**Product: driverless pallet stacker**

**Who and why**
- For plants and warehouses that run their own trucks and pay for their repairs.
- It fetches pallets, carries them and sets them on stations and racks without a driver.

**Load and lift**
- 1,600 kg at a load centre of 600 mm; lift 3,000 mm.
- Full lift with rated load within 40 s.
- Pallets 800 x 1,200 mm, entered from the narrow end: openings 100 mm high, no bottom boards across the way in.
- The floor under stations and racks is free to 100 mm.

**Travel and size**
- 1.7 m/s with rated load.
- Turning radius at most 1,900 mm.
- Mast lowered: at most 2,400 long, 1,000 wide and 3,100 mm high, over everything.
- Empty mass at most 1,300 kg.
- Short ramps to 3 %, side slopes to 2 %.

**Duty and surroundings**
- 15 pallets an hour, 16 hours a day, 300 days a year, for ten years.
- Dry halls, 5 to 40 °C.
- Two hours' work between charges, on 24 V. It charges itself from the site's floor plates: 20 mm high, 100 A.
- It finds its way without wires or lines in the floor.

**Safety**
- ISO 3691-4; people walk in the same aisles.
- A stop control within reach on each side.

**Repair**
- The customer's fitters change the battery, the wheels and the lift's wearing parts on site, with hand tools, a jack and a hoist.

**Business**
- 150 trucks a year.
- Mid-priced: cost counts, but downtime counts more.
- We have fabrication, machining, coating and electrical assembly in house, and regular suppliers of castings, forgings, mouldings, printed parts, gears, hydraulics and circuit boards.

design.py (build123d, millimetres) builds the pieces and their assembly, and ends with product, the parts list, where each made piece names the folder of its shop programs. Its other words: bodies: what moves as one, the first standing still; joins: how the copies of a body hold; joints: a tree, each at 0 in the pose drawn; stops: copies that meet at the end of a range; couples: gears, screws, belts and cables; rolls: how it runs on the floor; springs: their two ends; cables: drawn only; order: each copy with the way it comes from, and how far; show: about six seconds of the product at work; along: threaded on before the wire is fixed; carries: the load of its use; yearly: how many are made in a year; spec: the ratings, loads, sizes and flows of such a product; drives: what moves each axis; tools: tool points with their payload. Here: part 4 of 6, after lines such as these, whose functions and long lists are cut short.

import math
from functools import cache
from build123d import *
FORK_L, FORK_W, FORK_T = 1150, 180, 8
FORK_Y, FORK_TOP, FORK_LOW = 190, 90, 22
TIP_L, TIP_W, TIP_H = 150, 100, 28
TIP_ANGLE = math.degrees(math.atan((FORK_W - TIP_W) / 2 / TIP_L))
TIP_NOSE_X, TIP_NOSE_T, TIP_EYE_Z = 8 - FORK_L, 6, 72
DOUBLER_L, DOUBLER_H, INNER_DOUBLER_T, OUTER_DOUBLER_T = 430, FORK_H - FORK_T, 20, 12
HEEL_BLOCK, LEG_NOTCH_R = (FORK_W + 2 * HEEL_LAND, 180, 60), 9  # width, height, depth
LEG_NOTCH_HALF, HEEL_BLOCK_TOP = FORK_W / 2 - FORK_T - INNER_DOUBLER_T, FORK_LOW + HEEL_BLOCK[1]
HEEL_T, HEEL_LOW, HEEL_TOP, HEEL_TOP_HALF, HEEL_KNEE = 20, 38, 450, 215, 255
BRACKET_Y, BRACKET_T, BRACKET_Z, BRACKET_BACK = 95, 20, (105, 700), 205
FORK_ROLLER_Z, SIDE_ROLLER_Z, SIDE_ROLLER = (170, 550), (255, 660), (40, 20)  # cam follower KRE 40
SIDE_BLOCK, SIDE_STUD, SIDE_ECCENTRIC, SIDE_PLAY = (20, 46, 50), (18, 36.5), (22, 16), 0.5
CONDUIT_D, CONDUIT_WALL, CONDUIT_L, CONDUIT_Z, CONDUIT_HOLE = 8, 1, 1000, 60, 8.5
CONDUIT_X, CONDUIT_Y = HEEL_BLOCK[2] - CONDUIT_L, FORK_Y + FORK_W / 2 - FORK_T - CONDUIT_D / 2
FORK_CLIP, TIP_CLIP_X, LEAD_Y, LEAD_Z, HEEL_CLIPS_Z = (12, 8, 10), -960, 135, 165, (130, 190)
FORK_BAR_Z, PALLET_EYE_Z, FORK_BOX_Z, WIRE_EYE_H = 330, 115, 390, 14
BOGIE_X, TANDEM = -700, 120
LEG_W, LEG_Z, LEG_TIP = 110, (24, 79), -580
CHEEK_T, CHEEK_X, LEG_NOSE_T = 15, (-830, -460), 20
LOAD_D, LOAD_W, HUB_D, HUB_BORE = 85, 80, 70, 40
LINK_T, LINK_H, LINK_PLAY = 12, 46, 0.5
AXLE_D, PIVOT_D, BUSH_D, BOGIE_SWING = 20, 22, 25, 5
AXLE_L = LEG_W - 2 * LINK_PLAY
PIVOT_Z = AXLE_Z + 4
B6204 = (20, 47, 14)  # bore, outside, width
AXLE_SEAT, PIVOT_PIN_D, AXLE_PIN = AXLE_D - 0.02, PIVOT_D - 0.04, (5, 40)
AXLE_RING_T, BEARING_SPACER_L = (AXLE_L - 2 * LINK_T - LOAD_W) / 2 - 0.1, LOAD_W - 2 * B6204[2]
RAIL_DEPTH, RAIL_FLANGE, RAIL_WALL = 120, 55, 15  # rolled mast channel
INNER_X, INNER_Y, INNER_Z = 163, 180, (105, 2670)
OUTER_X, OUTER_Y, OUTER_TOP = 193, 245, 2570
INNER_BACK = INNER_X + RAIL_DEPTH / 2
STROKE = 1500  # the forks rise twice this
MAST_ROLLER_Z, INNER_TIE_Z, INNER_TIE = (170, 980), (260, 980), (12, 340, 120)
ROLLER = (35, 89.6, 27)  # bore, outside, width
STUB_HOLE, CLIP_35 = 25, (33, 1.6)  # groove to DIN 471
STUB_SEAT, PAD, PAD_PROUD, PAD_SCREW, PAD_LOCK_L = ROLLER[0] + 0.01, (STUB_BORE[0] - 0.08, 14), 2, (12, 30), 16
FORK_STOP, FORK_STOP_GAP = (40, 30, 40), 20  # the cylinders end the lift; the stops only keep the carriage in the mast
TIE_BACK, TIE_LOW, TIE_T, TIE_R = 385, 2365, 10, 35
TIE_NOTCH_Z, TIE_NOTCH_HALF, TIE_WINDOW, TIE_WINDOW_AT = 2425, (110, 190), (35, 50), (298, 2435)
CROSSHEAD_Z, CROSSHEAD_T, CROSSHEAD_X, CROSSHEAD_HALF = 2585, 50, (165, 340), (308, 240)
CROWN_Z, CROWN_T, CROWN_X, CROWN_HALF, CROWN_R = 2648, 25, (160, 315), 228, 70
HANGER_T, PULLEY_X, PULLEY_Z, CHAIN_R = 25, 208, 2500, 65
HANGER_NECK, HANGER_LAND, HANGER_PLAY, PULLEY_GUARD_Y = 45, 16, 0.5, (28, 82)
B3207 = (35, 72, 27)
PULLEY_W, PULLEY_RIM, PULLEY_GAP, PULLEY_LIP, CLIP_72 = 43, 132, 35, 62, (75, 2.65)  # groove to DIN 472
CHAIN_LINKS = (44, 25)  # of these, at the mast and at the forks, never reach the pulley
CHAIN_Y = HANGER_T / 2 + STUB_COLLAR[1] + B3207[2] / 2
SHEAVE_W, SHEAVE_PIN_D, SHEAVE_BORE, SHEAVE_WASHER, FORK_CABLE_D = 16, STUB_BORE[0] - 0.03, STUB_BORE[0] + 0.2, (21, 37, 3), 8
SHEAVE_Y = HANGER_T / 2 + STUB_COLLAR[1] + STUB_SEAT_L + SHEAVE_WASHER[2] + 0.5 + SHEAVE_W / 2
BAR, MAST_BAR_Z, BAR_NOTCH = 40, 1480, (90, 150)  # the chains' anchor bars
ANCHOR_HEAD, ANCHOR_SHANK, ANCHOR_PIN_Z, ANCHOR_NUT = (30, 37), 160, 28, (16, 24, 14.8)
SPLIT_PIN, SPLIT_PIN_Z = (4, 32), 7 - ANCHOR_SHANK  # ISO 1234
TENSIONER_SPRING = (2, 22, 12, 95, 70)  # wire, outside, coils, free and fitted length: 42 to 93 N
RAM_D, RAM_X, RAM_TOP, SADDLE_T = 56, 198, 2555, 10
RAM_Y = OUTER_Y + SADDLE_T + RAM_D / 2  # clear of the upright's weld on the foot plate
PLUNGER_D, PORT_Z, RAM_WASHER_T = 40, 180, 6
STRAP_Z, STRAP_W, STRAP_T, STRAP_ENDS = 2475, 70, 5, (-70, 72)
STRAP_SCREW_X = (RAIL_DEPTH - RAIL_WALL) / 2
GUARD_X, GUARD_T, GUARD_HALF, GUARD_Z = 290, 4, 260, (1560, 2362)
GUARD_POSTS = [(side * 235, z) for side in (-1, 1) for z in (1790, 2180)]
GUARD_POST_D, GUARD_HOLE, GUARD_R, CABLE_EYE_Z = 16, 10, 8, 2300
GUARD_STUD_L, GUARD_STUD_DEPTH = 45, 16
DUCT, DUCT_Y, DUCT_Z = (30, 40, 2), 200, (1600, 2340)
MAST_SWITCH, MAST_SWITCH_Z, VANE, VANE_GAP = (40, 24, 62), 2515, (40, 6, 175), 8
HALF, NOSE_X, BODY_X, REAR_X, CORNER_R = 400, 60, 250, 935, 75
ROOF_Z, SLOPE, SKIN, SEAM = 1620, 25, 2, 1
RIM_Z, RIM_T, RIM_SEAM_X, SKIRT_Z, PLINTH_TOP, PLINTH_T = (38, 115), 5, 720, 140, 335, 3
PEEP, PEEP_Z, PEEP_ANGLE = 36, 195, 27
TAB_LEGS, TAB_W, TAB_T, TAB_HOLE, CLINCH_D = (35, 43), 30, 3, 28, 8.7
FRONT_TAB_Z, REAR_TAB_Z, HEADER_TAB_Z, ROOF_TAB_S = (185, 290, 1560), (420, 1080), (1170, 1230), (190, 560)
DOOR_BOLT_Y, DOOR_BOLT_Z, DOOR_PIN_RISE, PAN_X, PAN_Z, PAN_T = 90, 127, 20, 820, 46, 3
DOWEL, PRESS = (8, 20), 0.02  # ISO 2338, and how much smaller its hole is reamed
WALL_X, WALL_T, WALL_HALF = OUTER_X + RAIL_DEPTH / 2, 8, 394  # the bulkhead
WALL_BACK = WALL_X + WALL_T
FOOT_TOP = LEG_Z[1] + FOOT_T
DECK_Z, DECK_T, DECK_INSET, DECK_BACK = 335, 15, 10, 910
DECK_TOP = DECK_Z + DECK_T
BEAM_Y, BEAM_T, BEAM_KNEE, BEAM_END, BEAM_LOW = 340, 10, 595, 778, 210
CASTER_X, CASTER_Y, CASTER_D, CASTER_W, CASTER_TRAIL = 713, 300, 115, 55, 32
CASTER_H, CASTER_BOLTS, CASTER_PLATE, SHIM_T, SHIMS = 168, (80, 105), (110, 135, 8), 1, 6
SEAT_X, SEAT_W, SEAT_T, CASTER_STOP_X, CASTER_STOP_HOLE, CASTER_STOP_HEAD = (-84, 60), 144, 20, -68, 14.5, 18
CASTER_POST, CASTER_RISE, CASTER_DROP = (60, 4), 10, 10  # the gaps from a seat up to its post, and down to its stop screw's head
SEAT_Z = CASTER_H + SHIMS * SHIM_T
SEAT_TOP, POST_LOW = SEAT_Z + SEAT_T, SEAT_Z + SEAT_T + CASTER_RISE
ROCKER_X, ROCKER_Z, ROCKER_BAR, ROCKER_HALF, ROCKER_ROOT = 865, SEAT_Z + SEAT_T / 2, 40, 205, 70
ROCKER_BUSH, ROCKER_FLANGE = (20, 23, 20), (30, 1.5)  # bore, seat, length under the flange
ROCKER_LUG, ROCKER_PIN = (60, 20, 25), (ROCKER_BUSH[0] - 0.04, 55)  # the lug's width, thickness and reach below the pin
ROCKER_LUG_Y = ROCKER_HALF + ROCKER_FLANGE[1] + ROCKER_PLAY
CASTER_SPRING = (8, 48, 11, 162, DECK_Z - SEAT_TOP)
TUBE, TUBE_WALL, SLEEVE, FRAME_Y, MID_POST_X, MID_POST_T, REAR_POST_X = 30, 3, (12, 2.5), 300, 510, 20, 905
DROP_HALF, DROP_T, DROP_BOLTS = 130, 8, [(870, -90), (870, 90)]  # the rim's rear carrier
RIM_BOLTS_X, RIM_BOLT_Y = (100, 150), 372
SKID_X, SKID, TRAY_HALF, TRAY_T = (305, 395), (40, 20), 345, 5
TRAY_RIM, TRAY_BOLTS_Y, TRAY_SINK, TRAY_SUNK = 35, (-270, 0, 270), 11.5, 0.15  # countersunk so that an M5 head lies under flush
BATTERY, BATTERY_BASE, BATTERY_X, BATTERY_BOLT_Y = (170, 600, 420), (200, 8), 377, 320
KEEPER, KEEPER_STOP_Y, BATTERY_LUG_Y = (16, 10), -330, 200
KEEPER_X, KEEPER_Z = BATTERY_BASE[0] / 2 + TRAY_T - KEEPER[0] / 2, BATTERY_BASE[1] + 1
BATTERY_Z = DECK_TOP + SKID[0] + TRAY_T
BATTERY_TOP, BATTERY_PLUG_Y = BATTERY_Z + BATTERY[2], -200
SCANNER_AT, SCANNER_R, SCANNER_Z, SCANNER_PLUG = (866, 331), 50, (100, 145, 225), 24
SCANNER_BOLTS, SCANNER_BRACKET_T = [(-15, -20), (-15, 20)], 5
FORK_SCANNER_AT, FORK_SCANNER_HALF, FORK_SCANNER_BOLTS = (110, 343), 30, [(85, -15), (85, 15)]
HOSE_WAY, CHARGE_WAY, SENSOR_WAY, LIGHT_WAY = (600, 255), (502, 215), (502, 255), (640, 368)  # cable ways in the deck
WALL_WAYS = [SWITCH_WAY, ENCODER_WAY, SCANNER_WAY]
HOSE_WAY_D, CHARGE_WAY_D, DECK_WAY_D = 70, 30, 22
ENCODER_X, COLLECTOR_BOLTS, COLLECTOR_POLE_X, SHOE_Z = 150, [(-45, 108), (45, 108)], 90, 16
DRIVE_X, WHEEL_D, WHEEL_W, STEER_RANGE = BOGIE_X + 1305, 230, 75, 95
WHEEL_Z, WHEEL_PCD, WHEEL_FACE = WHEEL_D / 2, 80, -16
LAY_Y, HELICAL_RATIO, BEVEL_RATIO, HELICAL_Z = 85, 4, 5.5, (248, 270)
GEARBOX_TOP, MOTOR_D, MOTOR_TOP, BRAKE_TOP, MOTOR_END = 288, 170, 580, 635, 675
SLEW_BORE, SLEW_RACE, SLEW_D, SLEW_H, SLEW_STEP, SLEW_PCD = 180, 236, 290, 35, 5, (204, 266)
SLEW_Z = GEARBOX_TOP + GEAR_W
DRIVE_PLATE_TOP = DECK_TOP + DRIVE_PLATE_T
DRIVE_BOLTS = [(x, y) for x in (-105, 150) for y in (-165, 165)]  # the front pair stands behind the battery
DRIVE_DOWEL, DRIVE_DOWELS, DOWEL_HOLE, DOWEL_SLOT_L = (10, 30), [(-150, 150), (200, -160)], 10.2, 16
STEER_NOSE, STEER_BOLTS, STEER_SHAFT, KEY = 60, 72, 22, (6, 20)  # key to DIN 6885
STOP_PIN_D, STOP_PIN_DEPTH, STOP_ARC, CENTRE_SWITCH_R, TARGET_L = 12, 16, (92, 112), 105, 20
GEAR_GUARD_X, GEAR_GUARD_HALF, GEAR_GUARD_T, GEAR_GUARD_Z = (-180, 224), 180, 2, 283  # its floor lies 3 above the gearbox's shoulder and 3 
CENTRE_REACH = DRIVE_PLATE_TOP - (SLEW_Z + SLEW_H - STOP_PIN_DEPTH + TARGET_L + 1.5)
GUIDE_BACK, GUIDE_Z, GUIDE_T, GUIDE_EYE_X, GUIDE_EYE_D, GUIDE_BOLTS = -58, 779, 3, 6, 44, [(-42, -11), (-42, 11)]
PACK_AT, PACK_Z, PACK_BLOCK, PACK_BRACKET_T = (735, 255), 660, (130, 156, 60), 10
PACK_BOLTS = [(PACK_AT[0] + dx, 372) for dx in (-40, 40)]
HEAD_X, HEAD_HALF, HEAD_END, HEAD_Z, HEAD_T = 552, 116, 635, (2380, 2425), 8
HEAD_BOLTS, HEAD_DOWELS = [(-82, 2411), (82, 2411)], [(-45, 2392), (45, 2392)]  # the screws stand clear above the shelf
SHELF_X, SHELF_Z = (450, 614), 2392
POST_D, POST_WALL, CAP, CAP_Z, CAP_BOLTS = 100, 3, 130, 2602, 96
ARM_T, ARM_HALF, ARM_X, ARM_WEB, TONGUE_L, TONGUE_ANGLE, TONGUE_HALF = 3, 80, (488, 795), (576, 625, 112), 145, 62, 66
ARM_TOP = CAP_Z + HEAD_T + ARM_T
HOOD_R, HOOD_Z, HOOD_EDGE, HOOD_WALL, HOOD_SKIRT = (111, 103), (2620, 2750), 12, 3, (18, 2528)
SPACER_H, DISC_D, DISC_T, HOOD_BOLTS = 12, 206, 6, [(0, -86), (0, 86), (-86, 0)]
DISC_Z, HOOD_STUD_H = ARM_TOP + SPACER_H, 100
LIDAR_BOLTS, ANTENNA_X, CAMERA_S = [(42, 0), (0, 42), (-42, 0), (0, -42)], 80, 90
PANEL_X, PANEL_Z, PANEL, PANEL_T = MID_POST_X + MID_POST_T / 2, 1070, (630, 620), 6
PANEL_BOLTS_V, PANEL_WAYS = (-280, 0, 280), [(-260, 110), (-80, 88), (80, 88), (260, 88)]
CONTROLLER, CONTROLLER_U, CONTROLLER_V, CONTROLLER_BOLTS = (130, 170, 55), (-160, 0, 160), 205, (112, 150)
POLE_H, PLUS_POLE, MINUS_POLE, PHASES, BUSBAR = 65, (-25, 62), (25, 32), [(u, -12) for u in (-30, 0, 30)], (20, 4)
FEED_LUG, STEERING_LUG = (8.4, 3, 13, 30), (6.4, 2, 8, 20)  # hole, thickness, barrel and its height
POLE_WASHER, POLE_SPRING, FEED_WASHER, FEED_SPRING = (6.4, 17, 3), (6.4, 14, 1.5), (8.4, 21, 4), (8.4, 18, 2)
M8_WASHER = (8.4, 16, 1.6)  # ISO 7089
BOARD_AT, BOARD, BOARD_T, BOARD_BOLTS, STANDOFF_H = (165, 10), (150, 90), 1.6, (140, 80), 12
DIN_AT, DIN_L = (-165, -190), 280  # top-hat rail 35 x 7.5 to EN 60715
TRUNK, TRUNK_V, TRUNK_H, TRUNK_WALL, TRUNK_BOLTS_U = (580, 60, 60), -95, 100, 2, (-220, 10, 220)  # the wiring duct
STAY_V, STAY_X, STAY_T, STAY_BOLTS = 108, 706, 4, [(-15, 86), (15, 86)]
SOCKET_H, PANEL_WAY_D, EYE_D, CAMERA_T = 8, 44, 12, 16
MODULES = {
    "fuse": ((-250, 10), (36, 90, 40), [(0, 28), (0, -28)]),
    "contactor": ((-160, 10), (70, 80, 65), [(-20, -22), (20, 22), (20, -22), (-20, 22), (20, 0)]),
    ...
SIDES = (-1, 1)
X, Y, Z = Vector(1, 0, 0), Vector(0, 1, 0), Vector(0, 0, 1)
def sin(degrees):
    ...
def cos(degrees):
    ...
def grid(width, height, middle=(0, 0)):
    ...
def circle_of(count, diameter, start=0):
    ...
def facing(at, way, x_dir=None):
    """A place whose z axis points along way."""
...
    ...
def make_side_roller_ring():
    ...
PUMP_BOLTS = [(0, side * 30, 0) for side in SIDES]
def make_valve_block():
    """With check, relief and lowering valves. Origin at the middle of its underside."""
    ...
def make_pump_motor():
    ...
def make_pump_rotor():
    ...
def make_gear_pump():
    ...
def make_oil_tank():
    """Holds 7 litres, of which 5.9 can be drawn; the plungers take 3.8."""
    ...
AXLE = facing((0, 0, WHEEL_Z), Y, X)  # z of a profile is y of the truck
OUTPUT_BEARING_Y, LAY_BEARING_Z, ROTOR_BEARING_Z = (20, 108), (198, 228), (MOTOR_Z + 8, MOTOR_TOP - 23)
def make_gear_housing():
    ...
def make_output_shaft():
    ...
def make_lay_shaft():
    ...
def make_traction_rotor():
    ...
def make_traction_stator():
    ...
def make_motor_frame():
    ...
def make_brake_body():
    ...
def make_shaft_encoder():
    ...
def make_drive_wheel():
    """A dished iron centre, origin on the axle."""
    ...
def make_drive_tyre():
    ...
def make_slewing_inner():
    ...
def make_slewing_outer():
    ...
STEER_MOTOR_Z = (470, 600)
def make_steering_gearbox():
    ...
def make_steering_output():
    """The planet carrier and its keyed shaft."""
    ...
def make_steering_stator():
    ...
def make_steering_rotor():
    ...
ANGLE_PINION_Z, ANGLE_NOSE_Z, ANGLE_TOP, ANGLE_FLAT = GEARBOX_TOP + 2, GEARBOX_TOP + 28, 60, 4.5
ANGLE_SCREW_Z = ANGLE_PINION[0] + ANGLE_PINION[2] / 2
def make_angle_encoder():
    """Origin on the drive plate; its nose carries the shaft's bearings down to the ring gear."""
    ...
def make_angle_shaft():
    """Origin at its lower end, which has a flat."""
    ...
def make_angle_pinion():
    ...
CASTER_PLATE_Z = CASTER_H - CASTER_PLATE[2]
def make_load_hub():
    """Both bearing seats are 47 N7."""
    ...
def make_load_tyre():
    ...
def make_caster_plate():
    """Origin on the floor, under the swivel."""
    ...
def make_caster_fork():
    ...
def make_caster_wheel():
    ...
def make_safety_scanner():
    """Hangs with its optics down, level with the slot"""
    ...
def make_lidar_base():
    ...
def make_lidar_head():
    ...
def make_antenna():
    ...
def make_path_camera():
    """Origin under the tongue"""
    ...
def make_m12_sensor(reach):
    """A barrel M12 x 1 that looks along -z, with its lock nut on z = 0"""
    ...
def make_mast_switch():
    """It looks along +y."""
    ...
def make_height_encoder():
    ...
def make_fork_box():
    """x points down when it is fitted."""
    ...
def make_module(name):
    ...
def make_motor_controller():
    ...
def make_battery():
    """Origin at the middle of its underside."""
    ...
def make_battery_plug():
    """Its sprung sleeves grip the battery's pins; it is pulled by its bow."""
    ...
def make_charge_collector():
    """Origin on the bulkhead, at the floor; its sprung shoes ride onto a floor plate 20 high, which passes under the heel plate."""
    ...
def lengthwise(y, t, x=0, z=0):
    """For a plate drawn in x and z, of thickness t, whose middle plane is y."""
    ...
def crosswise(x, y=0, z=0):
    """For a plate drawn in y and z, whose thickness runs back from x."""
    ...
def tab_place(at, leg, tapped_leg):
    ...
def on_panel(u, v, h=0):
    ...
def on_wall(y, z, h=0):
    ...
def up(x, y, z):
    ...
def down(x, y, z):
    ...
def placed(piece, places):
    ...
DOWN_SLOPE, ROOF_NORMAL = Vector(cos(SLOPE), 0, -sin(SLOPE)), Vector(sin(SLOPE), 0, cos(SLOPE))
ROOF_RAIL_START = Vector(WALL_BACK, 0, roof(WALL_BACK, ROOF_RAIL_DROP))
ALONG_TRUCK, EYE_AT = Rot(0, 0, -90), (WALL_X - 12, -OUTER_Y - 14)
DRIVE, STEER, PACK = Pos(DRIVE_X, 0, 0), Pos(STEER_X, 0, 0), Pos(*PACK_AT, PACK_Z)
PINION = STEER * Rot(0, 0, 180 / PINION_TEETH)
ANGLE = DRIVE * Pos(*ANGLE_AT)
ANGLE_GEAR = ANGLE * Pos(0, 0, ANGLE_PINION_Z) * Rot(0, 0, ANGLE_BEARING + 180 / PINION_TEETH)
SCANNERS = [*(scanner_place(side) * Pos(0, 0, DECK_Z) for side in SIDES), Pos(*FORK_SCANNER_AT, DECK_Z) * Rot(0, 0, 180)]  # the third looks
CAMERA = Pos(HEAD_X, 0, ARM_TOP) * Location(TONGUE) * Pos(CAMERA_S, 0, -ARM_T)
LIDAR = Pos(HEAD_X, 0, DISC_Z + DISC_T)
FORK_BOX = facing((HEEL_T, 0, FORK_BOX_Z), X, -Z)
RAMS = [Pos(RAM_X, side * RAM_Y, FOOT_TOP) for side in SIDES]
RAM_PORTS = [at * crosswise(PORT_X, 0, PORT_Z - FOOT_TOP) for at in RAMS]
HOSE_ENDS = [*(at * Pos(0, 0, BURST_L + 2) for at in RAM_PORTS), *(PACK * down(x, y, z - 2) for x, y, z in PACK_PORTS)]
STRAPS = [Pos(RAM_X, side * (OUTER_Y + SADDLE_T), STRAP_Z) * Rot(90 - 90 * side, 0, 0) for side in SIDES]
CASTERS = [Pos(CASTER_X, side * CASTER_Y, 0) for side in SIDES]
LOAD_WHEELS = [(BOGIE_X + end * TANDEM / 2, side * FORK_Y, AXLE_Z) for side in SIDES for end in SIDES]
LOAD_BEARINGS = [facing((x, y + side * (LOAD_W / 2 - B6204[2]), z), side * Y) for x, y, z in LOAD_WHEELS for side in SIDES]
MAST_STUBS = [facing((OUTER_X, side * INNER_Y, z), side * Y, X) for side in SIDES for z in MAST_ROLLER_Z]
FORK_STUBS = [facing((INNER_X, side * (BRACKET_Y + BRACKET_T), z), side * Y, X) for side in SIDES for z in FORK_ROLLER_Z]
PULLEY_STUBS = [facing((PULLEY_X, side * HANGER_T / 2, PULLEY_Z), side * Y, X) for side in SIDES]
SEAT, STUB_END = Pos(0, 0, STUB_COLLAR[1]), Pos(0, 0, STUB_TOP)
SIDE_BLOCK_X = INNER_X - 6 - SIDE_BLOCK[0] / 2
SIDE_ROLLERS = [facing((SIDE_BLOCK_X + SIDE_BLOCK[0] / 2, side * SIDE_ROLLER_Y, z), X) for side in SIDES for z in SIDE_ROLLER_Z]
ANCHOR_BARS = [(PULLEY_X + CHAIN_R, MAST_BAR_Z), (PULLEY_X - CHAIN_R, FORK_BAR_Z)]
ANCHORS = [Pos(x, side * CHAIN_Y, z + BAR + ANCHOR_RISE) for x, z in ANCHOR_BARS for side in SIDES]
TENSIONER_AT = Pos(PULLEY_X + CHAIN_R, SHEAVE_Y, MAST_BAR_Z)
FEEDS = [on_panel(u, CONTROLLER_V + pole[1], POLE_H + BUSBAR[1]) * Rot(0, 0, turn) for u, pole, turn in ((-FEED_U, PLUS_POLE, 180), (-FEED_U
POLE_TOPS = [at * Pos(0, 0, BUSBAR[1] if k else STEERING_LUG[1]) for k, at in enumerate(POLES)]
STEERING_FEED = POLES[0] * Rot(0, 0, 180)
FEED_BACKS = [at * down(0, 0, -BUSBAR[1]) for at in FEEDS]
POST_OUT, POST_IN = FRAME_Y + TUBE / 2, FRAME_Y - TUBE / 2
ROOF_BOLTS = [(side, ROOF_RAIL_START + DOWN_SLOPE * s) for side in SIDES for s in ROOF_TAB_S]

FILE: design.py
TABS = [
    *(place for side in SIDES for place in (
        *(tab_place((WALL_BACK, side * (HALF - SKIN), z), X, -side * Y) for z in FRONT_TAB_Z),
        *(tab_place((REAR_X - SKIN, side * (POST_OUT + TAB_T), z), -side * Y, -X) for z in REAR_TAB_Z))),
    *(tab_place((REAR_X - SKIN, side * POST_IN, z), -side * Y, -X) for side in SIDES for z in HEADER_TAB_Z),
    *(tab_place(at + side * POST_IN * Y + ROOF_NORMAL * TAB_HOLE, -side * Y, -ROOF_NORMAL) for side, at in ROOF_BOLTS),
]

TAB_NUTS = [at * (facing((0, TAB_HOLE, 0), -X) if k in (3, 4, 8, 9) else facing((TAB_T, TAB_HOLE, 0), X)) for k, at in enumerate(TABS)]
SLEEVES = [*(lengthwise(side * FRAME_Y, TUBE, REAR_POST_X, z) for side in SIDES for z in REAR_TAB_Z + HEADER_TAB_Z),
           *(lengthwise(side * FRAME_Y, TUBE, at.X, at.Z) for side, at in ROOF_BOLTS)]
CHAIN_PINS = [at * lengthwise(0, ANCHOR_HEAD[0], 0, ANCHOR_PIN_Z) for at in ANCHORS]
CONDUIT_ENDS = [facing((x, side * CONDUIT_Y, CONDUIT_Z), way) for x, way in ((CONDUIT_X, -X), (HEEL_BLOCK[2], X)) for side in SIDES]
# On the outer flanks, before the conduits; then on the heel blocks' backs
FORK_CLIPS = [*(Pos(TIP_CLIP_X, side * (CONDUIT_Y + FORK_CLIP[1] / 2), CONDUIT_Z) * Rot(0, 0, 90 + 90 * side) for side in SIDES),
              *(facing((HEEL_BLOCK[2], side * y, z), way.cross(X), way) for side in SIDES
                for y, z, way in ((CONDUIT_Y, HEEL_CLIPS_Z[0], Z), (FORK_Y, LEAD_Z, Y), (LEAD_Y, HEEL_CLIPS_Z[1], Z)))]


def tip_cheek_place(fork, side):
    """Under the tip's slanted edge; its root meets the fork's flank."""
    along = Vector(-cos(TIP_ANGLE), -side * sin(TIP_ANGLE), 0)
    root = Vector(TIP_L - FORK_L - FORK_T / 2 * sin(TIP_ANGLE), fork * FORK_Y + side * (FORK_W - FORK_T - 1) / 2, FORK_TOP - FORK_T)
    return facing(root, along.cross(Z), along)


if __name__ == "__main__":
    m5x12, m6x16, m6x40, m8x16 = (make_cap_screw(*size) for size in ((5, 12), (6, 16), (6, 40), (8, 16)))
    m8x25, m10x25, m3x6 = (make_cap_screw(*size) for size in ((8, 25), (10, 25), (3, 6)))
    assembly = Compound(children=[
        Pos(0, 0, LEG_Z[1]) * make_foot_plate(),  # Foot plate-1
        *placed(make_leg(), [crosswise(LEG_TIP, side * FORK_Y, sum(LEG_Z) / 2) for side in SIDES]),  # Leg
        *placed(make_leg_cheek(), [lengthwise(leg * FORK_Y + side * (LEG_W + CHEEK_T) / 2, CHEEK_T, BOGIE_X, PIVOT_Z) for leg in SIDES for side in SIDES]),  # Leg cheek
        *placed(make_leg_nose(), [lengthwise(side * FORK_Y, LEG_W, CHEEK_X[0] + LEG_NOSE_T / 2 + 2, LEG_Z[1] - 23) for side in SIDES]),  # Leg nose
        crosswise(WALL_X) * make_bulkhead(),  # Bulkhead-1
        Pos(0, 0, DECK_Z) * make_deck(),  # Deck-1
        *placed(make_side_beam(), [lengthwise(side * (BEAM_Y + BEAM_T / 2), BEAM_T) for side in SIDES]),  # Side beam
        *placed(make_caster_post(), [at * Pos(0, 0, POST_LOW) for at in CASTERS]),  # Caster post
        *placed(make_rocker_lug(), [lengthwise(side * (ROCKER_LUG_Y + ROCKER_LUG[1] / 2), ROCKER_LUG[1], ROCKER_X, ROCKER_Z) for side in SIDES]),  # Rocker lug
        Pos(DECK_BACK, 0, DECK_Z) * make_rim_carrier(),  # Rim carrier-1
        DRIVE * Pos(0, 0, GEAR_GUARD_Z) * make_gear_guard(),  # Gear guard-1
        *placed(make_gear_guard_end(), [crosswise(DRIVE_X + GEAR_GUARD_X[0], side * (GEAR_GUARD_HALF + GEAR_GUARD_T / 2), (GEAR_GUARD_Z + DECK_Z) / 2) for side in SIDES]),  # Gear guard end
        *placed(make_mid_post(), [Pos(MID_POST_X, side * FRAME_Y, DECK_TOP) for side in SIDES]),  # Mid post
        *placed(make_rear_post(), [Pos(REAR_POST_X, side * FRAME_Y, DECK_TOP) for side in SIDES]),  # Rear post
        *placed(make_roof_rail(), [facing(ROOF_RAIL_START + side * FRAME_Y * Y, DOWN_SLOPE, -ROOF_NORMAL) for side in SIDES]),  # Roof rail
        *placed(make_frame_sleeve(), SLEEVES),  # Frame sleeve
        *placed(make_battery_skid(), [lengthwise(0, 0, x, DECK_TOP + SKID[0] / 2) for x in SKID_X]),  # Battery skid
        Pos(BATTERY_X, 0, BATTERY_Z - TRAY_T) * make_battery_tray(),  # Battery tray-1
        *placed(make_countersunk_screw(5, 16), [up(x, y, BATTERY_Z - TRAY_SUNK) for x, y in TRAY_BOLTS]),  # Tray screw
        *placed(make_battery_keeper(), [lengthwise(0, 2 * TRAY_HALF, BATTERY_X + side * KEEPER_X, BATTERY_Z + KEEPER_Z + KEEPER[1] / 2) for side in SIDES]),  # Battery keeper
        *placed(make_outer_upright(), [Pos(OUTER_X, side * OUTER_Y, FOOT_TOP) * Rot(0, 0, 90 + 90 * side) for side in SIDES]),  # Outer upright
        Pos(WALL_X, 0, TIE_LOW) * make_top_tie(),  # Top tie-1
        lengthwise(0, 2 * OUTER_Y, PULLEY_X + CHAIN_R, MAST_BAR_Z + BAR / 2) * make_mast_anchor_bar(),  # Mast anchor bar-1

        *placed(make_guard_post(), [crosswise(GUARD_X, y, z) for y, z in GUARD_POSTS]),  # Guard post
        Pos(WALL_X + DUCT[0] / 2, DUCT_Y, DUCT_Z[0]) * make_cable_duct(),  # Cable duct-1
        Pos(*EYE_AT, CABLE_EYE_Z) * make_cable_eye(),  # Cable eye-1
        Pos(*EYE_AT, CABLE_EYE_Z) * make_grommet(EYE_D, TIE_T),  # Eye grommet-1
        *placed(make_duct_bush(), [facing((WALL_X + DUCT[0] / 2, DUCT_Y, z), side * Z, X) for side, z in zip(SIDES, DUCT_Z)]),  # Duct bush
        *placed(make_grommet(DECK_WAY_D, DECK_T), [Pos(x, y, DECK_Z) for x, y in DECK_WAYS]),  # Deck grommet
        Pos(*HOSE_WAY, DECK_Z) * make_grommet(HOSE_WAY_D, DECK_T),  # Hose grommet-1
        Pos(*CHARGE_WAY, DECK_Z) * make_grommet(CHARGE_WAY_D, DECK_T),  # Charge grommet-1
        *placed(make_cable_gland(), [on_wall(y, z) for y, z in WALL_WAYS]),  # Bulkhead gland

        *placed(make_bogie_link(), [lengthwise(leg * FORK_Y + side * (AXLE_L - LINK_T) / 2, LINK_T, BOGIE_X, PIVOT_Z) for leg in SIDES for side in SIDES]),  # Bogie link
        *placed(ring(PIVOT_D, BUSH_D, LINK_T), [lengthwise(leg * FORK_Y + side * (AXLE_L - LINK_T) / 2, LINK_T, BOGIE_X, PIVOT_Z) for leg in SIDES for side in SIDES]),  # Pivot bush
        *placed(make_load_axle(), [lengthwise(y, AXLE_L, x, z) for x, y, z in LOAD_WHEELS]),  # Load axle
        *placed(make_load_hub(), [lengthwise(y, LOAD_W, x, z) for x, y, z in LOAD_WHEELS]),  # Load hub
        *placed(make_load_tyre(), [lengthwise(y, LOAD_W, x, z) for x, y, z in LOAD_WHEELS]),  # Load tyre
        *placed(ring(B6204[0], 28.6, B6204[2]), LOAD_BEARINGS),  # Load bearing inner
        *placed(ring(28.7, *B6204[1:]), LOAD_BEARINGS),  # Load bearing outer
        *placed(make_axle_ring(), [at * Pos(0, 0, B6204[2]) for at in LOAD_BEARINGS]),  # Axle ring
        *placed(make_bearing_spacer(), [lengthwise(y, BEARING_SPACER_L, x, z) for x, y, z in LOAD_WHEELS]),  # Bearing spacer
        *placed(ring(3, *AXLE_PIN), [Pos(x, y + side * (AXLE_L - LINK_T) / 2, z - AXLE_PIN[1] / 2) for x, y, z in LOAD_WHEELS for side in SIDES]),  # Axle pin
        *placed(make_pivot_pin(), [lengthwise(side * FORK_Y, PIVOT_L, BOGIE_X, PIVOT_Z) for side in SIDES]),  # Pivot pin
        *placed(make_set_screw(8, 20), [up(BOGIE_X, leg * FORK_Y + side * (LEG_W + CHEEK_T) / 2, PIVOT_Z + PIVOT_D / 2 + 19.98) for leg in SIDES for side in SIDES]),  # Pivot set screw
        lengthwise(0, 0, ROCKER_X, ROCKER_Z) * make_rocker_bar(),  # Rocker bar-1
        *placed(make_rocker_bush(), [facing((ROCKER_X, side * ROCKER_HALF, ROCKER_Z), side * Y) for side in SIDES]),  # Rocker bush
        *placed(make_rocker_pin(), [facing((ROCKER_X, side * (ROCKER_HALF - ROCKER_BUSH[2]), ROCKER_Z), side * Y) for side in SIDES]),  # Rocker pin
        *placed(make_set_screw(8, 20), [crosswise(ROCKER_X + ROCKER_BUSH[0] / 2 + 19.98, side * (ROCKER_LUG_Y + ROCKER_LUG[1] / 2), ROCKER_Z) for side in SIDES]),  # Rocker set screw
        *placed(make_caster_seat(), [at * facing((0, 0, ROCKER_Z - side * SEAT_T / 2), side * Z, X) for at, side in zip(CASTERS, SIDES)]),  # Caster seat
        *placed(coil_spring(*CASTER_SPRING), [at * Pos(0, 0, SEAT_TOP) for at in CASTERS]),  # Caster spring
        *placed(make_cap_screw(12, 200), [at * down(CASTER_STOP_X, 0, SEAT_Z - CASTER_DROP) for at in CASTERS]),  # Caster stop screw
        *placed(make_nut(12, 18, 10.8), [at * up(CASTER_STOP_X, 0, DECK_TOP) for at in CASTERS]),  # Caster stop nut
        *placed(make_caster_shim(), [at * Pos(0, 0, CASTER_H + k * SHIM_T) for at in CASTERS for k in range(SHIMS)]),  # Caster shim
        *placed(make_caster_plate(), CASTERS),  # Caster plate
        *placed(make_caster_fork(), CASTERS),  # Caster fork
        *placed(make_caster_wheel(), [at * lengthwise(0, 0, CASTER_TRAIL, CASTER_D / 2) for at in CASTERS]),  # Caster wheel
        *placed(make_cap_screw(10, 30), [at * down(x, y, CASTER_PLATE_Z) for at in CASTERS for x, y in grid(*CASTER_BOLTS)]),  # Caster screw

        DRIVE * make_gear_housing(),  # Gear housing-1
        DRIVE * make_output_shaft(),  # Output shaft-1
        DRIVE * AXLE * Pos(0, 0, OUTPUT_BEARING_Y[0] - 9) * ring(40, 68, 8),  # Output seal-1
        DRIVE * AXLE * Pos(0, 0, OUTPUT_BEARING_Y[0]) * ring(40, 68, 19),  # Wheel side bearing-1
        DRIVE * AXLE * Pos(0, 0, OUTPUT_BEARING_Y[1]) * ring(30, 62, 17),  # Cover side bearing-1
        DRIVE * make_lay_shaft(),  # Lay shaft-1
        *placed(ring(25, 52, 15), [DRIVE * Pos(0, y, z) for y, zs in ((LAY_Y, LAY_BEARING_Z), (0, ROTOR_BEARING_Z)) for z in zs]),  # Drive bearing
        DRIVE * make_motor_frame(),  # Motor frame-1
        DRIVE * make_traction_stator(),  # Traction stator-1
        DRIVE * make_traction_rotor(),  # Traction rotor-1
        DRIVE * make_brake_body(),  # Brake body-1
        DRIVE * Pos(0, 0, MOTOR_TOP + 6.2) * ring(24.94, 92, 8.6),  # Brake disc-1
        DRIVE * Pos(0, 0, BRAKE_TOP) * make_shaft_encoder(),  # Traction encoder-1
        DRIVE * Pos(0, 0, BRAKE_TOP) * make_cable_guide(),  # Cable guide-1
        DRIVE * Pos(GUIDE_EYE_X, 0, GUIDE_Z) * make_grommet(GUIDE_EYE_D, GUIDE_T),  # Guide grommet-1
        *placed(make_cap_screw(5, 10), [DRIVE * up(x, y, BRAKE_TOP + GUIDE_T) for x, y in GUIDE_BOLTS]),  # Guide screw
        DRIVE * AXLE * make_drive_wheel(),  # Drive wheel-1
        DRIVE * AXLE * make_drive_tyre(),  # Drive tyre-1
        *placed(make_cap_screw(12, 25), [DRIVE * facing((x, WHEEL_FACE, WHEEL_Z + z), -Y) for x, z in circle_of(5, WHEEL_PCD, 90)]),  # Wheel screw
        DRIVE * Pos(0, 0, GEARBOX_TOP) * make_ring_gear(),  # Ring gear-1
        DRIVE * Pos(0, 0, SLEW_Z) * make_slewing_inner(),  # Slewing inner ring-1
        DRIVE * Pos(0, 0, SLEW_Z) * make_slewing_outer(),  # Slewing outer ring-1
        *placed(make_cap_screw(10, 60), [DRIVE * up(x, y, SLEW_Z + SLEW_H - 11) for x, y in RING_BOLTS]),  # Ring screw
        DRIVE * Pos(SLEW_PCD[0] / 2, 0, SLEW_Z + SLEW_H - STOP_PIN_DEPTH) * pin(STOP_PIN_D, 36, 1),  # Steering stop pin-1
        DRIVE * Pos(-SLEW_PCD[0] / 2, 0, SLEW_Z + SLEW_H - STOP_PIN_DEPTH) * pin(STOP_PIN_D, TARGET_L, 1),  # Centre target-1
        DRIVE * Pos(0, 0, DECK_TOP) * make_drive_plate(),  # Drive plate-1
        *placed(make_cap_screw(10, 40), [DRIVE * up(x, y, DRIVE_PLATE_TOP) for x, y in SLEW_BOLTS]),  # Slewing screw
        *placed(make_cap_screw(12, 35), [DRIVE * up(x, y, DRIVE_PLATE_TOP) for x, y in DRIVE_BOLTS]),  # Drive plate screw
        *placed(pin(*DRIVE_DOWEL, 1), [DRIVE * Pos(x, y, DECK_Z) for x, y in DRIVE_DOWELS]),  # Drive plate dowel
        STEER * make_steering_gearbox(),  # Steering gearbox-1
        PINION * make_steering_output(),  # Steering output-1
        STEER * make_steering_stator(),  # Steering stator-1
        STEER * make_steering_rotor(),  # Steering rotor-1
        STEER * Pos(0, 0, STEER_MOTOR_Z[1]) * make_shaft_encoder(),  # Steering encoder-1
        *placed(m8x25, [STEER * up(x, y, DRIVE_PLATE_TOP + 10) for x, y in grid(STEER_BOLTS, STEER_BOLTS)]),  # Steering screw
        PINION * Pos(0, 0, GEARBOX_TOP + 2) * make_key(),  # Pinion key-1
        PINION * Pos(0, 0, GEARBOX_TOP) * make_steering_pinion(),  # Steering pinion-1
        PINION * Pos(0, 0, GEARBOX_TOP - 1.25) * make_circlip(21, 28, 1.2),  # Pinion circlip-1
        DRIVE * Pos(-CENTRE_SWITCH_R, 0, DRIVE_PLATE_TOP) * make_m12_sensor(CENTRE_REACH),  # Centre switch-1
        ANGLE * Pos(0, 0, DRIVE_PLATE_TOP) * Rot(0, 0, 90) * make_angle_encoder(),  # Angle encoder-1
        ANGLE_GEAR * make_angle_shaft(),  # Angle shaft-1
        ANGLE_GEAR * make_angle_pinion(),  # Angle pinion-1
        ANGLE_GEAR * crosswise(ANGLE_FLAT + 7.98, 0, ANGLE_SCREW_Z) * make_set_screw(5, 8),  # Angle set screw-1
        *placed(m6x16, [DRIVE * up(x, y, DRIVE_PLATE_TOP + 6) for x, y in ANGLE_BOLTS]),  # Angle encoder screw

        *placed(make_cylinder_barrel(), RAMS),  # Cylinder barrel
        *placed(make_cylinder_plunger(), RAMS),  # Cylinder plunger
        *placed(make_burst_valve(), RAM_PORTS),  # Burst valve
        *placed(make_hose_end(), HOSE_ENDS),  # Hose end
        *placed(ring(10.5, 32, RAM_WASHER_T, 0.3), [down(RAM_X, side * RAM_Y, LEG_Z[1]) for side in SIDES]),  # Foot washer
        *placed(make_cap_screw(10, 30), [down(RAM_X, side * RAM_Y, LEG_Z[1] - RAM_WASHER_T) for side in SIDES]),  # Foot screw
        *placed(make_cylinder_saddle(), [lengthwise(side * (OUTER_Y + SADDLE_T / 2), SADDLE_T, RAM_X, STRAP_Z) for side in SIDES]),  # Cylinder saddle
        *placed(make_cylinder_strap(), STRAPS),  # Cylinder strap
        *placed(make_cap_screw(8, 30), [at * facing((OUTER_X - RAM_X + end * STRAP_SCREW_X, STRAP_T, 0), Y) for at in STRAPS for end in SIDES]),  # Strap screw
        *placed(make_cap_screw(16, 80), [up(RAM_X, side * RAM_Y, CROSSHEAD_Z + CROSSHEAD_T) for side in SIDES]),  # Plunger screw
        Pos(PACK_AT[0], PACK_AT[1] + PACK_BLOCK[1] / 2, DECK_TOP) * make_pack_bracket(),  # Pack bracket-1
        PACK * make_valve_block(),  # Valve block-1
        PACK * make_pump_motor(),  # Pump motor-1
        PACK * make_pump_rotor(),  # Pump rotor-1
        PACK * make_gear_pump(),  # Gear pump-1
        *placed(make_cap_screw(8, 80), [PACK * down(x, y, -70) for x, y, _ in PUMP_BOLTS]),  # Pump screw
        PACK * make_oil_tank(),  # Oil tank-1
        *placed(m10x25, [*(PACK * facing((side * 41, PACK_BLOCK[1] / 2 + PACK_BRACKET_T, PACK_BLOCK[2] / 2), Y) for side in SIDES),
                         *(up(x, y, DECK_TOP + PACK_BRACKET_T) for x, y in PACK_BOLTS)]),  # Pack screw

        Pos(INNER_X, -INNER_Y, INNER_Z[0]) * make_inner_upright_near(),  # Inner upright near-1
        Pos(INNER_X, INNER_Y, INNER_Z[0]) * Rot(0, 0, 180) * make_inner_upright_far(),  # Inner upright far-1
        *placed(make_inner_tie(), [lengthwise(0, INNER_TIE[1], INNER_BACK + INNER_TIE[0] / 2, z) for z in INNER_TIE_Z]),  # Inner tie
        Pos(0, 0, CROSSHEAD_Z) * ALONG_TRUCK * make_crosshead(),  # Crosshead-1
        Pos(0, 0, CROWN_Z) * ALONG_TRUCK * make_crown_plate(),  # Crown plate-1
        lengthwise(0, HANGER_T, PULLEY_X, PULLEY_Z) * make_pulley_hanger(),  # Pulley hanger-1
        *placed(make_pulley_guard(), [Pos(INNER_BACK, side * sum(PULLEY_GUARD_Y) / 2, CROSSHEAD_Z - 6) for side in SIDES]),  # Pulley guard
        *placed(make_fork_stop(), [Pos(INNER_BACK - FORK_STOP[0] / 2, side * (INNER_Y - RAIL_FLANGE - FORK_STOP[1] / 2), BRACKET_Z[1] + STROKE + FORK_STOP_GAP) for side in SIDES]),  # Fork stop
        Pos(TIE_WINDOW_AT[0], TIE_T - OUTER_Y + MAST_SWITCH[1] + VANE_GAP + VANE[1] / 2, CROSSHEAD_Z - VANE[2]) * make_switch_vane(),  # Switch vane-1
        *placed(make_roller_stub(), MAST_STUBS + FORK_STUBS + PULLEY_STUBS),  # Roller stub
        *placed(ring(ROLLER[0], 52, ROLLER[2]), [at * SEAT for at in MAST_STUBS + FORK_STUBS]),  # Roller inner ring
        *placed(ring(52.1, *ROLLER[1:], 1), [at * SEAT for at in MAST_STUBS + FORK_STUBS]),  # Roller tread
        *placed(make_circlip(CLIP_35[0], 42, 1.5), [at * Pos(0, 0, STUB_GROOVE_Z) for at in MAST_STUBS + FORK_STUBS + PULLEY_STUBS]),  # Stub circlip
        *placed(make_thrust_pad(), [at * STUB_END * Pos(0, 0, PAD_PROUD - PAD[1]) for at in MAST_STUBS]),  # Thrust pad
        *placed(make_set_screw(*PAD_SCREW), [at * STUB_END * down(0, 0, PAD_PROUD - PAD[1] - PAD_SCREW[1] + 0.02) for at in MAST_STUBS]),  # Pad screw
        *placed(make_set_screw(PAD_SCREW[0], PAD_LOCK_L), [at * STUB_END * down(0, 0, PAD_PROUD - PAD[1] - PAD_SCREW[1] - PAD_LOCK_L + 0.04) for at in MAST_STUBS]),  # Pad lock screw
        *placed(make_chain_pulley(), [at * SEAT * Pos(0, 0, -PULLEY_SHOULDER) for at in PULLEY_STUBS]),  # Chain pulley
        *placed(ring(B3207[0], 50, B3207[2]), [at * SEAT for at in PULLEY_STUBS]),  # Pulley bearing inner
        *placed(ring(50.1, *B3207[1:]), [at * SEAT for at in PULLEY_STUBS]),  # Pulley bearing outer
        *placed(make_circlip(64, CLIP_72[0], 2.5), [at * Pos(0, 0, STUB_GROOVE_Z) for at in PULLEY_STUBS]),  # Pulley circlip
        PULLEY_STUBS[1] * STUB_END * ring(*SHEAVE_WASHER),  # Sheave washer-1
        PULLEY_STUBS[1] * STUB_END * Pos(0, 0, SHEAVE_WASHER[2] + 0.5) * make_cable_sheave(),  # Cable sheave-1
        PULLEY_STUBS[1] * STUB_END * make_sheave_pin(),  # Sheave pin-1
        *placed(make_chain_anchor(), ANCHORS),  # Chain anchor
        *placed(make_nut(*ANCHOR_NUT), [place(x, side * CHAIN_Y, z + rise) for x, z in ANCHOR_BARS for side in SIDES for place, rise in ((up, BAR), (down, 0))]),  # Anchor nut
        *placed(make_nut(*ANCHOR_NUT), [down(x, side * CHAIN_Y, z - ANCHOR_NUT[2]) for x, z in ANCHOR_BARS for side in SIDES]),  # Anchor lock nut
        *placed(make_split_pin(), [at * Pos(0, 0, SPLIT_PIN_Z) for at in ANCHORS]),  # Anchor split pin
        TENSIONER_AT * make_cable_tensioner(),  # Cable tensioner-1
        TENSIONER_AT * Pos(0, 0, -TENSIONER_SPRING[4]) * coil_spring(*TENSIONER_SPRING),  # Tensioner spring-1
        TENSIONER_AT * Pos(0, 0, TENSIONER_CLIP_Z) * Rot(0, 0, 180) * make_e_clip(*E_CLIP_12),  # Tensioner clip-1
        *placed(make_cable_gland(), [TENSIONER_AT * down(0, 0, TENSIONER_LOW), up(PULLEY_X - CHAIN_R, SHEAVE_Y, FORK_BAR_Z + BAR)]),  # Cable gland
        *placed(make_chain_pin(), CHAIN_PINS),  # Chain pin
        *placed(make_e_clip(6, 12, 0.7), [at * Pos(0, 0, CHAIN_CLIP_Z) for at in CHAIN_PINS]),  # Chain pin clip
        *placed(leaf_chain(CHAIN_LINKS[0]), [at * Pos(0, 0, ANCHOR_PIN_Z) for at in ANCHORS[:2]]),  # Chain mast end
        *placed(leaf_chain(CHAIN_LINKS[1]), [at * Pos(0, 0, ANCHOR_PIN_Z) for at in ANCHORS[2:]]),  # Chain fork end
        Pos(TIE_WINDOW_AT[0], TIE_T - OUTER_Y, MAST_SWITCH_Z) * make_mast_switch(),  # Mast switch-1
        *placed(make_cap_screw(5, 30), [facing((TIE_WINDOW_AT[0] + side * 13, TIE_T - OUTER_Y + MAST_SWITCH[1], MAST_SWITCH_Z + 20), Y) for side in SIDES]),  # Mast switch screw
        Pos(ENCODER_X, 0, FOOT_TOP) * make_height_encoder(),  # Height encoder-1
        *placed(m6x16, [up(ENCODER_X, side * 45, FOOT_TOP + 6) for side in SIDES]),  # Encoder screw
        crosswise(GUARD_X) * make_guard(),  # Guard-1
        *placed(make_set_screw(8, GUARD_STUD_L), [crosswise(GUARD_X - GUARD_STUD_DEPTH + GUARD_STUD_L, y, z) for y, z in GUARD_POSTS]),  # Guard stud
        *placed(ring(*M8_WASHER, 0.1), [crosswise(GUARD_X + GUARD_T, y, z) for y, z in GUARD_POSTS]),  # Guard washer
        *placed(make_lock_nut(), [crosswise(GUARD_X + GUARD_T + M8_WASHER[2], y, z) for y, z in GUARD_POSTS]),  # Guard nut

        crosswise(0) * make_heel_plate(),  # Heel plate-1
        *placed(make_heel_block(), [facing(((1 - side) * HEEL_BLOCK[2] / 2, side * FORK_Y, FORK_LOW), side * X, side * Y) for side in SIDES]),  # Heel block
        *placed(make_fork(), [Pos(0, side * FORK_Y, FORK_TOP) for side in SIDES]),  # Fork
        *placed(make_inner_doubler(), [facing((0, side * (FORK_Y - LEG_NOTCH_HALF - INNER_DOUBLER_T), FORK_LOW + DOUBLER_H / 2), side * Y, X) for side in SIDES]),  # Inner doubler
        *placed(make_outer_doubler(), [facing((0, side * (FORK_Y + LEG_NOTCH_HALF + OUTER_DOUBLER_T), FORK_LOW + DOUBLER_H / 2), -side * Y, X) for side in SIDES]),  # Outer doubler
        *placed(make_fork_conduit(), [crosswise(CONDUIT_X, side * CONDUIT_Y, CONDUIT_Z) for side in SIDES]),  # Fork conduit
        *placed(make_conduit_bush(), CONDUIT_ENDS),  # Conduit bush
        *placed(make_tip_cheek(), [tip_cheek_place(fork, side) for fork in SIDES for side in SIDES]),  # Tip cheek
        *placed(make_tip_nose(), [crosswise(TIP_NOSE_X, side * FORK_Y, TIP_EYE_Z) for side in SIDES]),  # Tip nose
        *placed(make_roller_bracket(), [lengthwise(side * (BRACKET_Y + BRACKET_T / 2), BRACKET_T) for side in SIDES]),  # Roller bracket
        lengthwise(0, 2 * BRACKET_Y, PULLEY_X - CHAIN_R, FORK_BAR_Z + BAR / 2) * make_fork_anchor_bar(),  # Fork anchor bar-1
        *placed(make_side_roller_block(), [facing((SIDE_BLOCK_X, side * (BRACKET_Y + BRACKET_T), z), side * Y, Z) for side in SIDES for z in SIDE_ROLLER_Z]),  # Side roller block
        *placed(make_side_roller_stud(), SIDE_ROLLERS),  # Side roller stud
        *placed(make_side_roller_ring(), SIDE_ROLLERS),  # Side roller ring
        *placed(make_nut(SIDE_STUD[0], 27, 9), [at * down(0, 0, -SIDE_BLOCK[0]) for at in SIDE_ROLLERS]),  # Side roller nut
        *placed(make_cable_clip(), FORK_CLIPS),  # Cable clip
        down(PULLEY_X - CHAIN_R, 0, FORK_BAR_Z) * make_wire_eye(),  # Wire eye-1
        *placed(make_m12_sensor(TIP_NOSE_T), [crosswise(TIP_NOSE_X + TIP_NOSE_T, side * FORK_Y, TIP_EYE_Z) for side in SIDES]),  # Tip photocell
        crosswise(HEEL_T, 0, PALLET_EYE_Z) * make_m12_sensor(HEEL_T - 2),  # Pallet sensor-1
        FORK_BOX * make_fork_box(),  # Fork junction box-1
        *placed(m6x16, [FORK_BOX * up(0, side * 55, 6) for side in SIDES]),  # Junction screw

        Pos(BATTERY_X, 0, BATTERY_Z) * make_battery(),  # Battery-1
        *placed(m8x25, [up(x, side * BATTERY_BOLT_Y, BATTERY_Z + BATTERY_BASE[1]) for side in SIDES for x in SKID_X]),  # Battery screw

        *placed(make_cap_screw(8, 10), [up(BATTERY_X + side * KEEPER_X, KEEPER_STOP_Y, BATTERY_Z + KEEPER_Z + KEEPER[1]) for side in SIDES]),  # Battery stop screw
        Pos(BATTERY_X, BATTERY_PLUG_Y, BATTERY_TOP) * make_battery_plug(),  # Battery plug-1
        Pos(WALL_BACK, 0, 0) * make_charge_collector(),  # Charge collector-1
        *placed(m8x16, [crosswise(WALL_BACK + 8, y, z) for y, z in COLLECTOR_BOLTS]),  # Collector screw
        on_wall(*MODULES["charge contactor"][0]) * make_module("charge contactor"),  # Charge contactor-1
        on_wall(*MODULES["charge fuse"][0]) * make_module("charge fuse"),  # Charge fuse-1
        *placed(m5x12, [on_wall(y, z, 6) for name in ON_WALL for y, z in module_bolts(name)]),  # Charge screw
        on_panel(0, 0, -PANEL_T) * make_electrical_plate(),  # Electrical plate-1
        *placed(make_grommet(PANEL_WAY_D, PANEL_T), [on_panel(u, v, -PANEL_T) for u, v in PANEL_WAYS]),  # Plate grommet
        *placed(m6x16, [on_panel(side * FRAME_Y, v) for side in SIDES for v in PANEL_BOLTS_V]),  # Plate screw
        on_panel(CONTROLLER_U[0], CONTROLLER_V) * make_motor_controller(),  # Steering controller-1
        *placed(make_motor_controller(), [on_panel(u, CONTROLLER_V) for u in CONTROLLER_U[1:]]),  # Power controller
        on_panel(0, CONTROLLER_V + PLUS_POLE[1], POLE_H) * make_plus_busbar(),  # Plus busbar-1
        on_panel(0, CONTROLLER_V + MINUS_POLE[1], POLE_H) * make_minus_busbar(),  # Minus busbar-1
        *placed(make_cable_lug(*FEED_LUG), FEEDS),  # Cable lug
        *placed(ring(*M8_WASHER, 0.1), [at * up(0, 0, FEED_LUG[1]) for at in FEEDS]),  # Lug washer
        *placed(make_cap_screw(8, 30), [at * up(0, 0, FEED_LUG[1] + M8_WASHER[2]) for at in FEEDS]),  # Feed screw
        *placed(ring(*FEED_WASHER, 0.1), FEED_BACKS),  # Feed washer
        *placed(ring(*FEED_SPRING, 0.1), [at * up(0, 0, FEED_WASHER[2]) for at in FEED_BACKS]),  # Feed spring washer
        *placed(make_lock_nut(), [at * up(0, 0, FEED_WASHER[2] + FEED_SPRING[2]) for at in FEED_BACKS]),  # Feed nut
        STEERING_FEED * make_cable_lug(*STEERING_LUG),  # Steering lug-1
        *placed(ring(*POLE_WASHER, 0.1), POLE_TOPS),  # Pole washer
        *placed(ring(*POLE_SPRING, 0.1), [at * up(0, 0, POLE_WASHER[2]) for at in POLE_TOPS]),  # Pole spring washer
        *placed(m6x16, [at * up(0, 0, POLE_WASHER[2] + POLE_SPRING[2]) for at in POLE_TOPS]),  # Busbar screw
        on_panel(*MODULES["steering fuse"][0]) * make_module("steering fuse"),  # Steering fuse-1
        on_panel(*MODULES["fuse"][0]) * make_module("fuse"),  # Main fuse-1
        on_panel(*MODULES["contactor"][0]) * make_module("contactor"),  # Main contactor-1
        on_panel(*MODULES["converter"][0]) * make_module("converter"),  # Converter-1
        on_panel(*MODULES["computer"][0]) * make_module("computer"),  # Navigation computer-1
        on_panel(*MODULES["sounder"][0]) * make_module("sounder"),  # Sounder-1
        on_panel(*MODULES["tilt sensor"][0]) * make_module("tilt sensor"),  # Tilt sensor-1
        *placed(m5x12, [on_panel(u, v, 6) for u, v in panel_bolts()]),  # Module screw
        on_panel(*DIN_AT) * make_din_rail(),  # Mounting rail-1
        *placed(make_cap_screw(5, 8), [on_panel(u, v, 1) for u, v in DIN_BOLTS]),  # Rail screw
        on_panel(*MODULES["key relay"][0]) * make_module("key relay"),  # Key relay-1
        on_panel(*MODULES["safety"][0]) * make_module("safety"),  # Safety controller-1
        on_panel(*MODULES["switch"][0]) * make_module("switch"),  # Ethernet switch-1
        on_panel(*MODULES["radio"][0]) * make_module("radio"),  # Radio-1
        *placed(make_standoff(3, 5.5, STANDOFF_H), [on_panel(u, v) for u, v in grid(*BOARD_BOLTS, BOARD_AT)]),  # Standoff
        on_panel(*BOARD_AT, STANDOFF_H) * make_io_board(),  # IO board-1
        *placed(m3x6, [on_panel(u, v, STANDOFF_H + BOARD_T) for u, v in grid(*BOARD_BOLTS, BOARD_AT)]),  # Board screw
        *placed(make_standoff(5, 8, TRUNK_H), [on_panel(u, TRUNK_V) for u in TRUNK_BOLTS_U]),  # Duct standoff
        on_panel(0, TRUNK_V, TRUNK_H) * make_wiring_duct(),  # Wiring duct-1
        *placed(make_cap_screw(5, 8), [on_panel(u, TRUNK_V, TRUNK_H + TRUNK_WALL) for u in TRUNK_BOLTS_U]),  # Duct screw
        on_panel(0, TRUNK_V, TRUNK_H + TRUNK[2]) * make_duct_lid(),  # Duct lid-1
        Pos(PANEL_X + PANEL_T, 0, PANEL_Z) * make_cable_stay(),  # Cable stay-1
        *placed(make_cap_screw(5, 10), [on_panel(u, v, STAY_T) for u, v in STAY_BOLTS]),  # Stay screw
        Pos(STAY_X, 0, PANEL_Z + STAY_V) * make_cable_grip(),  # Cable grip-1
        *placed(make_safety_scanner(), SCANNERS),  # Safety scanner
        *placed(make_scanner_bracket(), SCANNERS[:2]),  # Scanner bracket
        Pos(*FORK_SCANNER_AT, FOOT_TOP) * make_fork_scanner_bracket(),  # Fork scanner bracket-1
        *placed(m6x16, [Pos(*FORK_SCANNER_AT, FOOT_TOP) * up(x, y, SCANNER_BRACKET_T) for x, y in FORK_SCANNER_BOLTS]),  # Fork scanner screw
        *placed(m5x12, [at * facing((-SCANNER_R - SCANNER_BRACKET_T, side * 22, PEEP_Z - DECK_Z), -X) for at in SCANNERS for side in SIDES]),  # Scanner screw
        *placed(make_cap_screw(5, 20), [scanner_place(side) * up(x, y, DECK_TOP) for side in SIDES for x, y in SCANNER_BOLTS]),  # Scanner bracket screw

        crosswise(TIE_BACK) * make_head_flange(),  # Head flange-1
        *placed(make_head_rail(), [crosswise(TIE_BACK + HEAD_T, side * (HEAD_HALF - HEAD_T / 2), sum(HEAD_Z) / 2) for side in SIDES]),  # Head rail
        Pos(HEAD_X, 0, SHELF_Z) * make_head_shelf(),  # Head shelf-1
        Pos(HEAD_X, 0, POST_Z) * make_head_post(),  # Head post-1
        Pos(HEAD_X, 0, CAP_Z) * make_head_cap(),  # Head cap-1
        *placed(make_cap_screw(10, 20), [crosswise(TIE_BACK + HEAD_T, y, z) for y, z in HEAD_BOLTS]),  # Head screw
        *placed(pin(*DOWEL, 0.8), [crosswise(TIE_BACK - TIE_T, y, z) for y, z in HEAD_DOWELS]),  # Head dowel
        Pos(HEAD_X, 0, ARM_TOP) * make_sensor_arm(),  # Sensor arm-1
        *placed(make_head_spacer(), [Pos(HEAD_X + x, y, ARM_TOP) for x, y in grid(CAP_BOLTS, CAP_BOLTS)]),  # Head spacer
        Pos(HEAD_X, 0, DISC_Z) * make_lidar_disc(),  # Lidar disc-1
        *placed(make_cap_screw(6, 30), [down(HEAD_X + x, y, CAP_Z) for y, x in grid(CAP_BOLTS, CAP_BOLTS)]),  # Disc screw
        LIDAR * make_lidar_base(),  # Lidar base-1
        LIDAR * make_lidar_head(),  # Lidar head-1
        *placed(m5x12, [LIDAR * down(x, y, -DISC_T) for x, y in LIDAR_BOLTS]),  # Lidar screw
        LIDAR * Pos(ANTENNA_X, 0, 0) * make_antenna(),  # Antenna-1
        Pos(HEAD_X, 0, HOOD_Z[1]) * make_scanner_hood(),  # Scanner hood-1
        *placed(make_insert(), [LIDAR * down(x, y, HOOD_STUD_H) for x, y in HOOD_BOLTS]),  # Hood insert
        *placed(make_standoff(4, 7, HOOD_STUD_H), [LIDAR * down(x, y, HOOD_STUD_H) for x, y in HOOD_BOLTS]),  # Hood standoff
        *placed(make_cap_screw(4, 12), [LIDAR * down(x, y, -DISC_T) for x, y in HOOD_BOLTS]),  # Hood screw
        CAMERA * make_path_camera(),  # Path camera-1
        *placed(pan_head_screw(4, 8, 7.6, 2.2), [CAMERA * up(0, side * 20, ARM_T) for side in SIDES]),  # Camera screw

        Pos(0, 0, RIM_Z[0]) * make_rim(),  # Rim-1
        *placed(make_rim_side(), [crosswise(NOSE_X, side * (HALF - RIM_T / 2), sum(RIM_Z) / 2) for side in SIDES]),  # Rim side
        Pos(0, 0, PAN_Z) * make_rim_pan(),  # Rim pan-1
        *placed(make_rim_lug(), [Pos(sum(RIM_BOLTS_X) / 2, side * RIM_BOLT_Y, LEG_Z[1] - RIM_T) for side in SIDES]),  # Rim lug
        *placed(m8x16, [down(x, side * RIM_BOLT_Y, LEG_Z[1] - RIM_T) for side in SIDES for x in RIM_BOLTS_X]),  # Rim screw
        *placed(make_cap_screw(8, 12), [down(x, y, PAN_Z) for x, y in DROP_BOLTS]),  # Pan screw
        make_side_panel_near(),  # Side panel near-1
        make_side_panel_far(),  # Side panel far-1
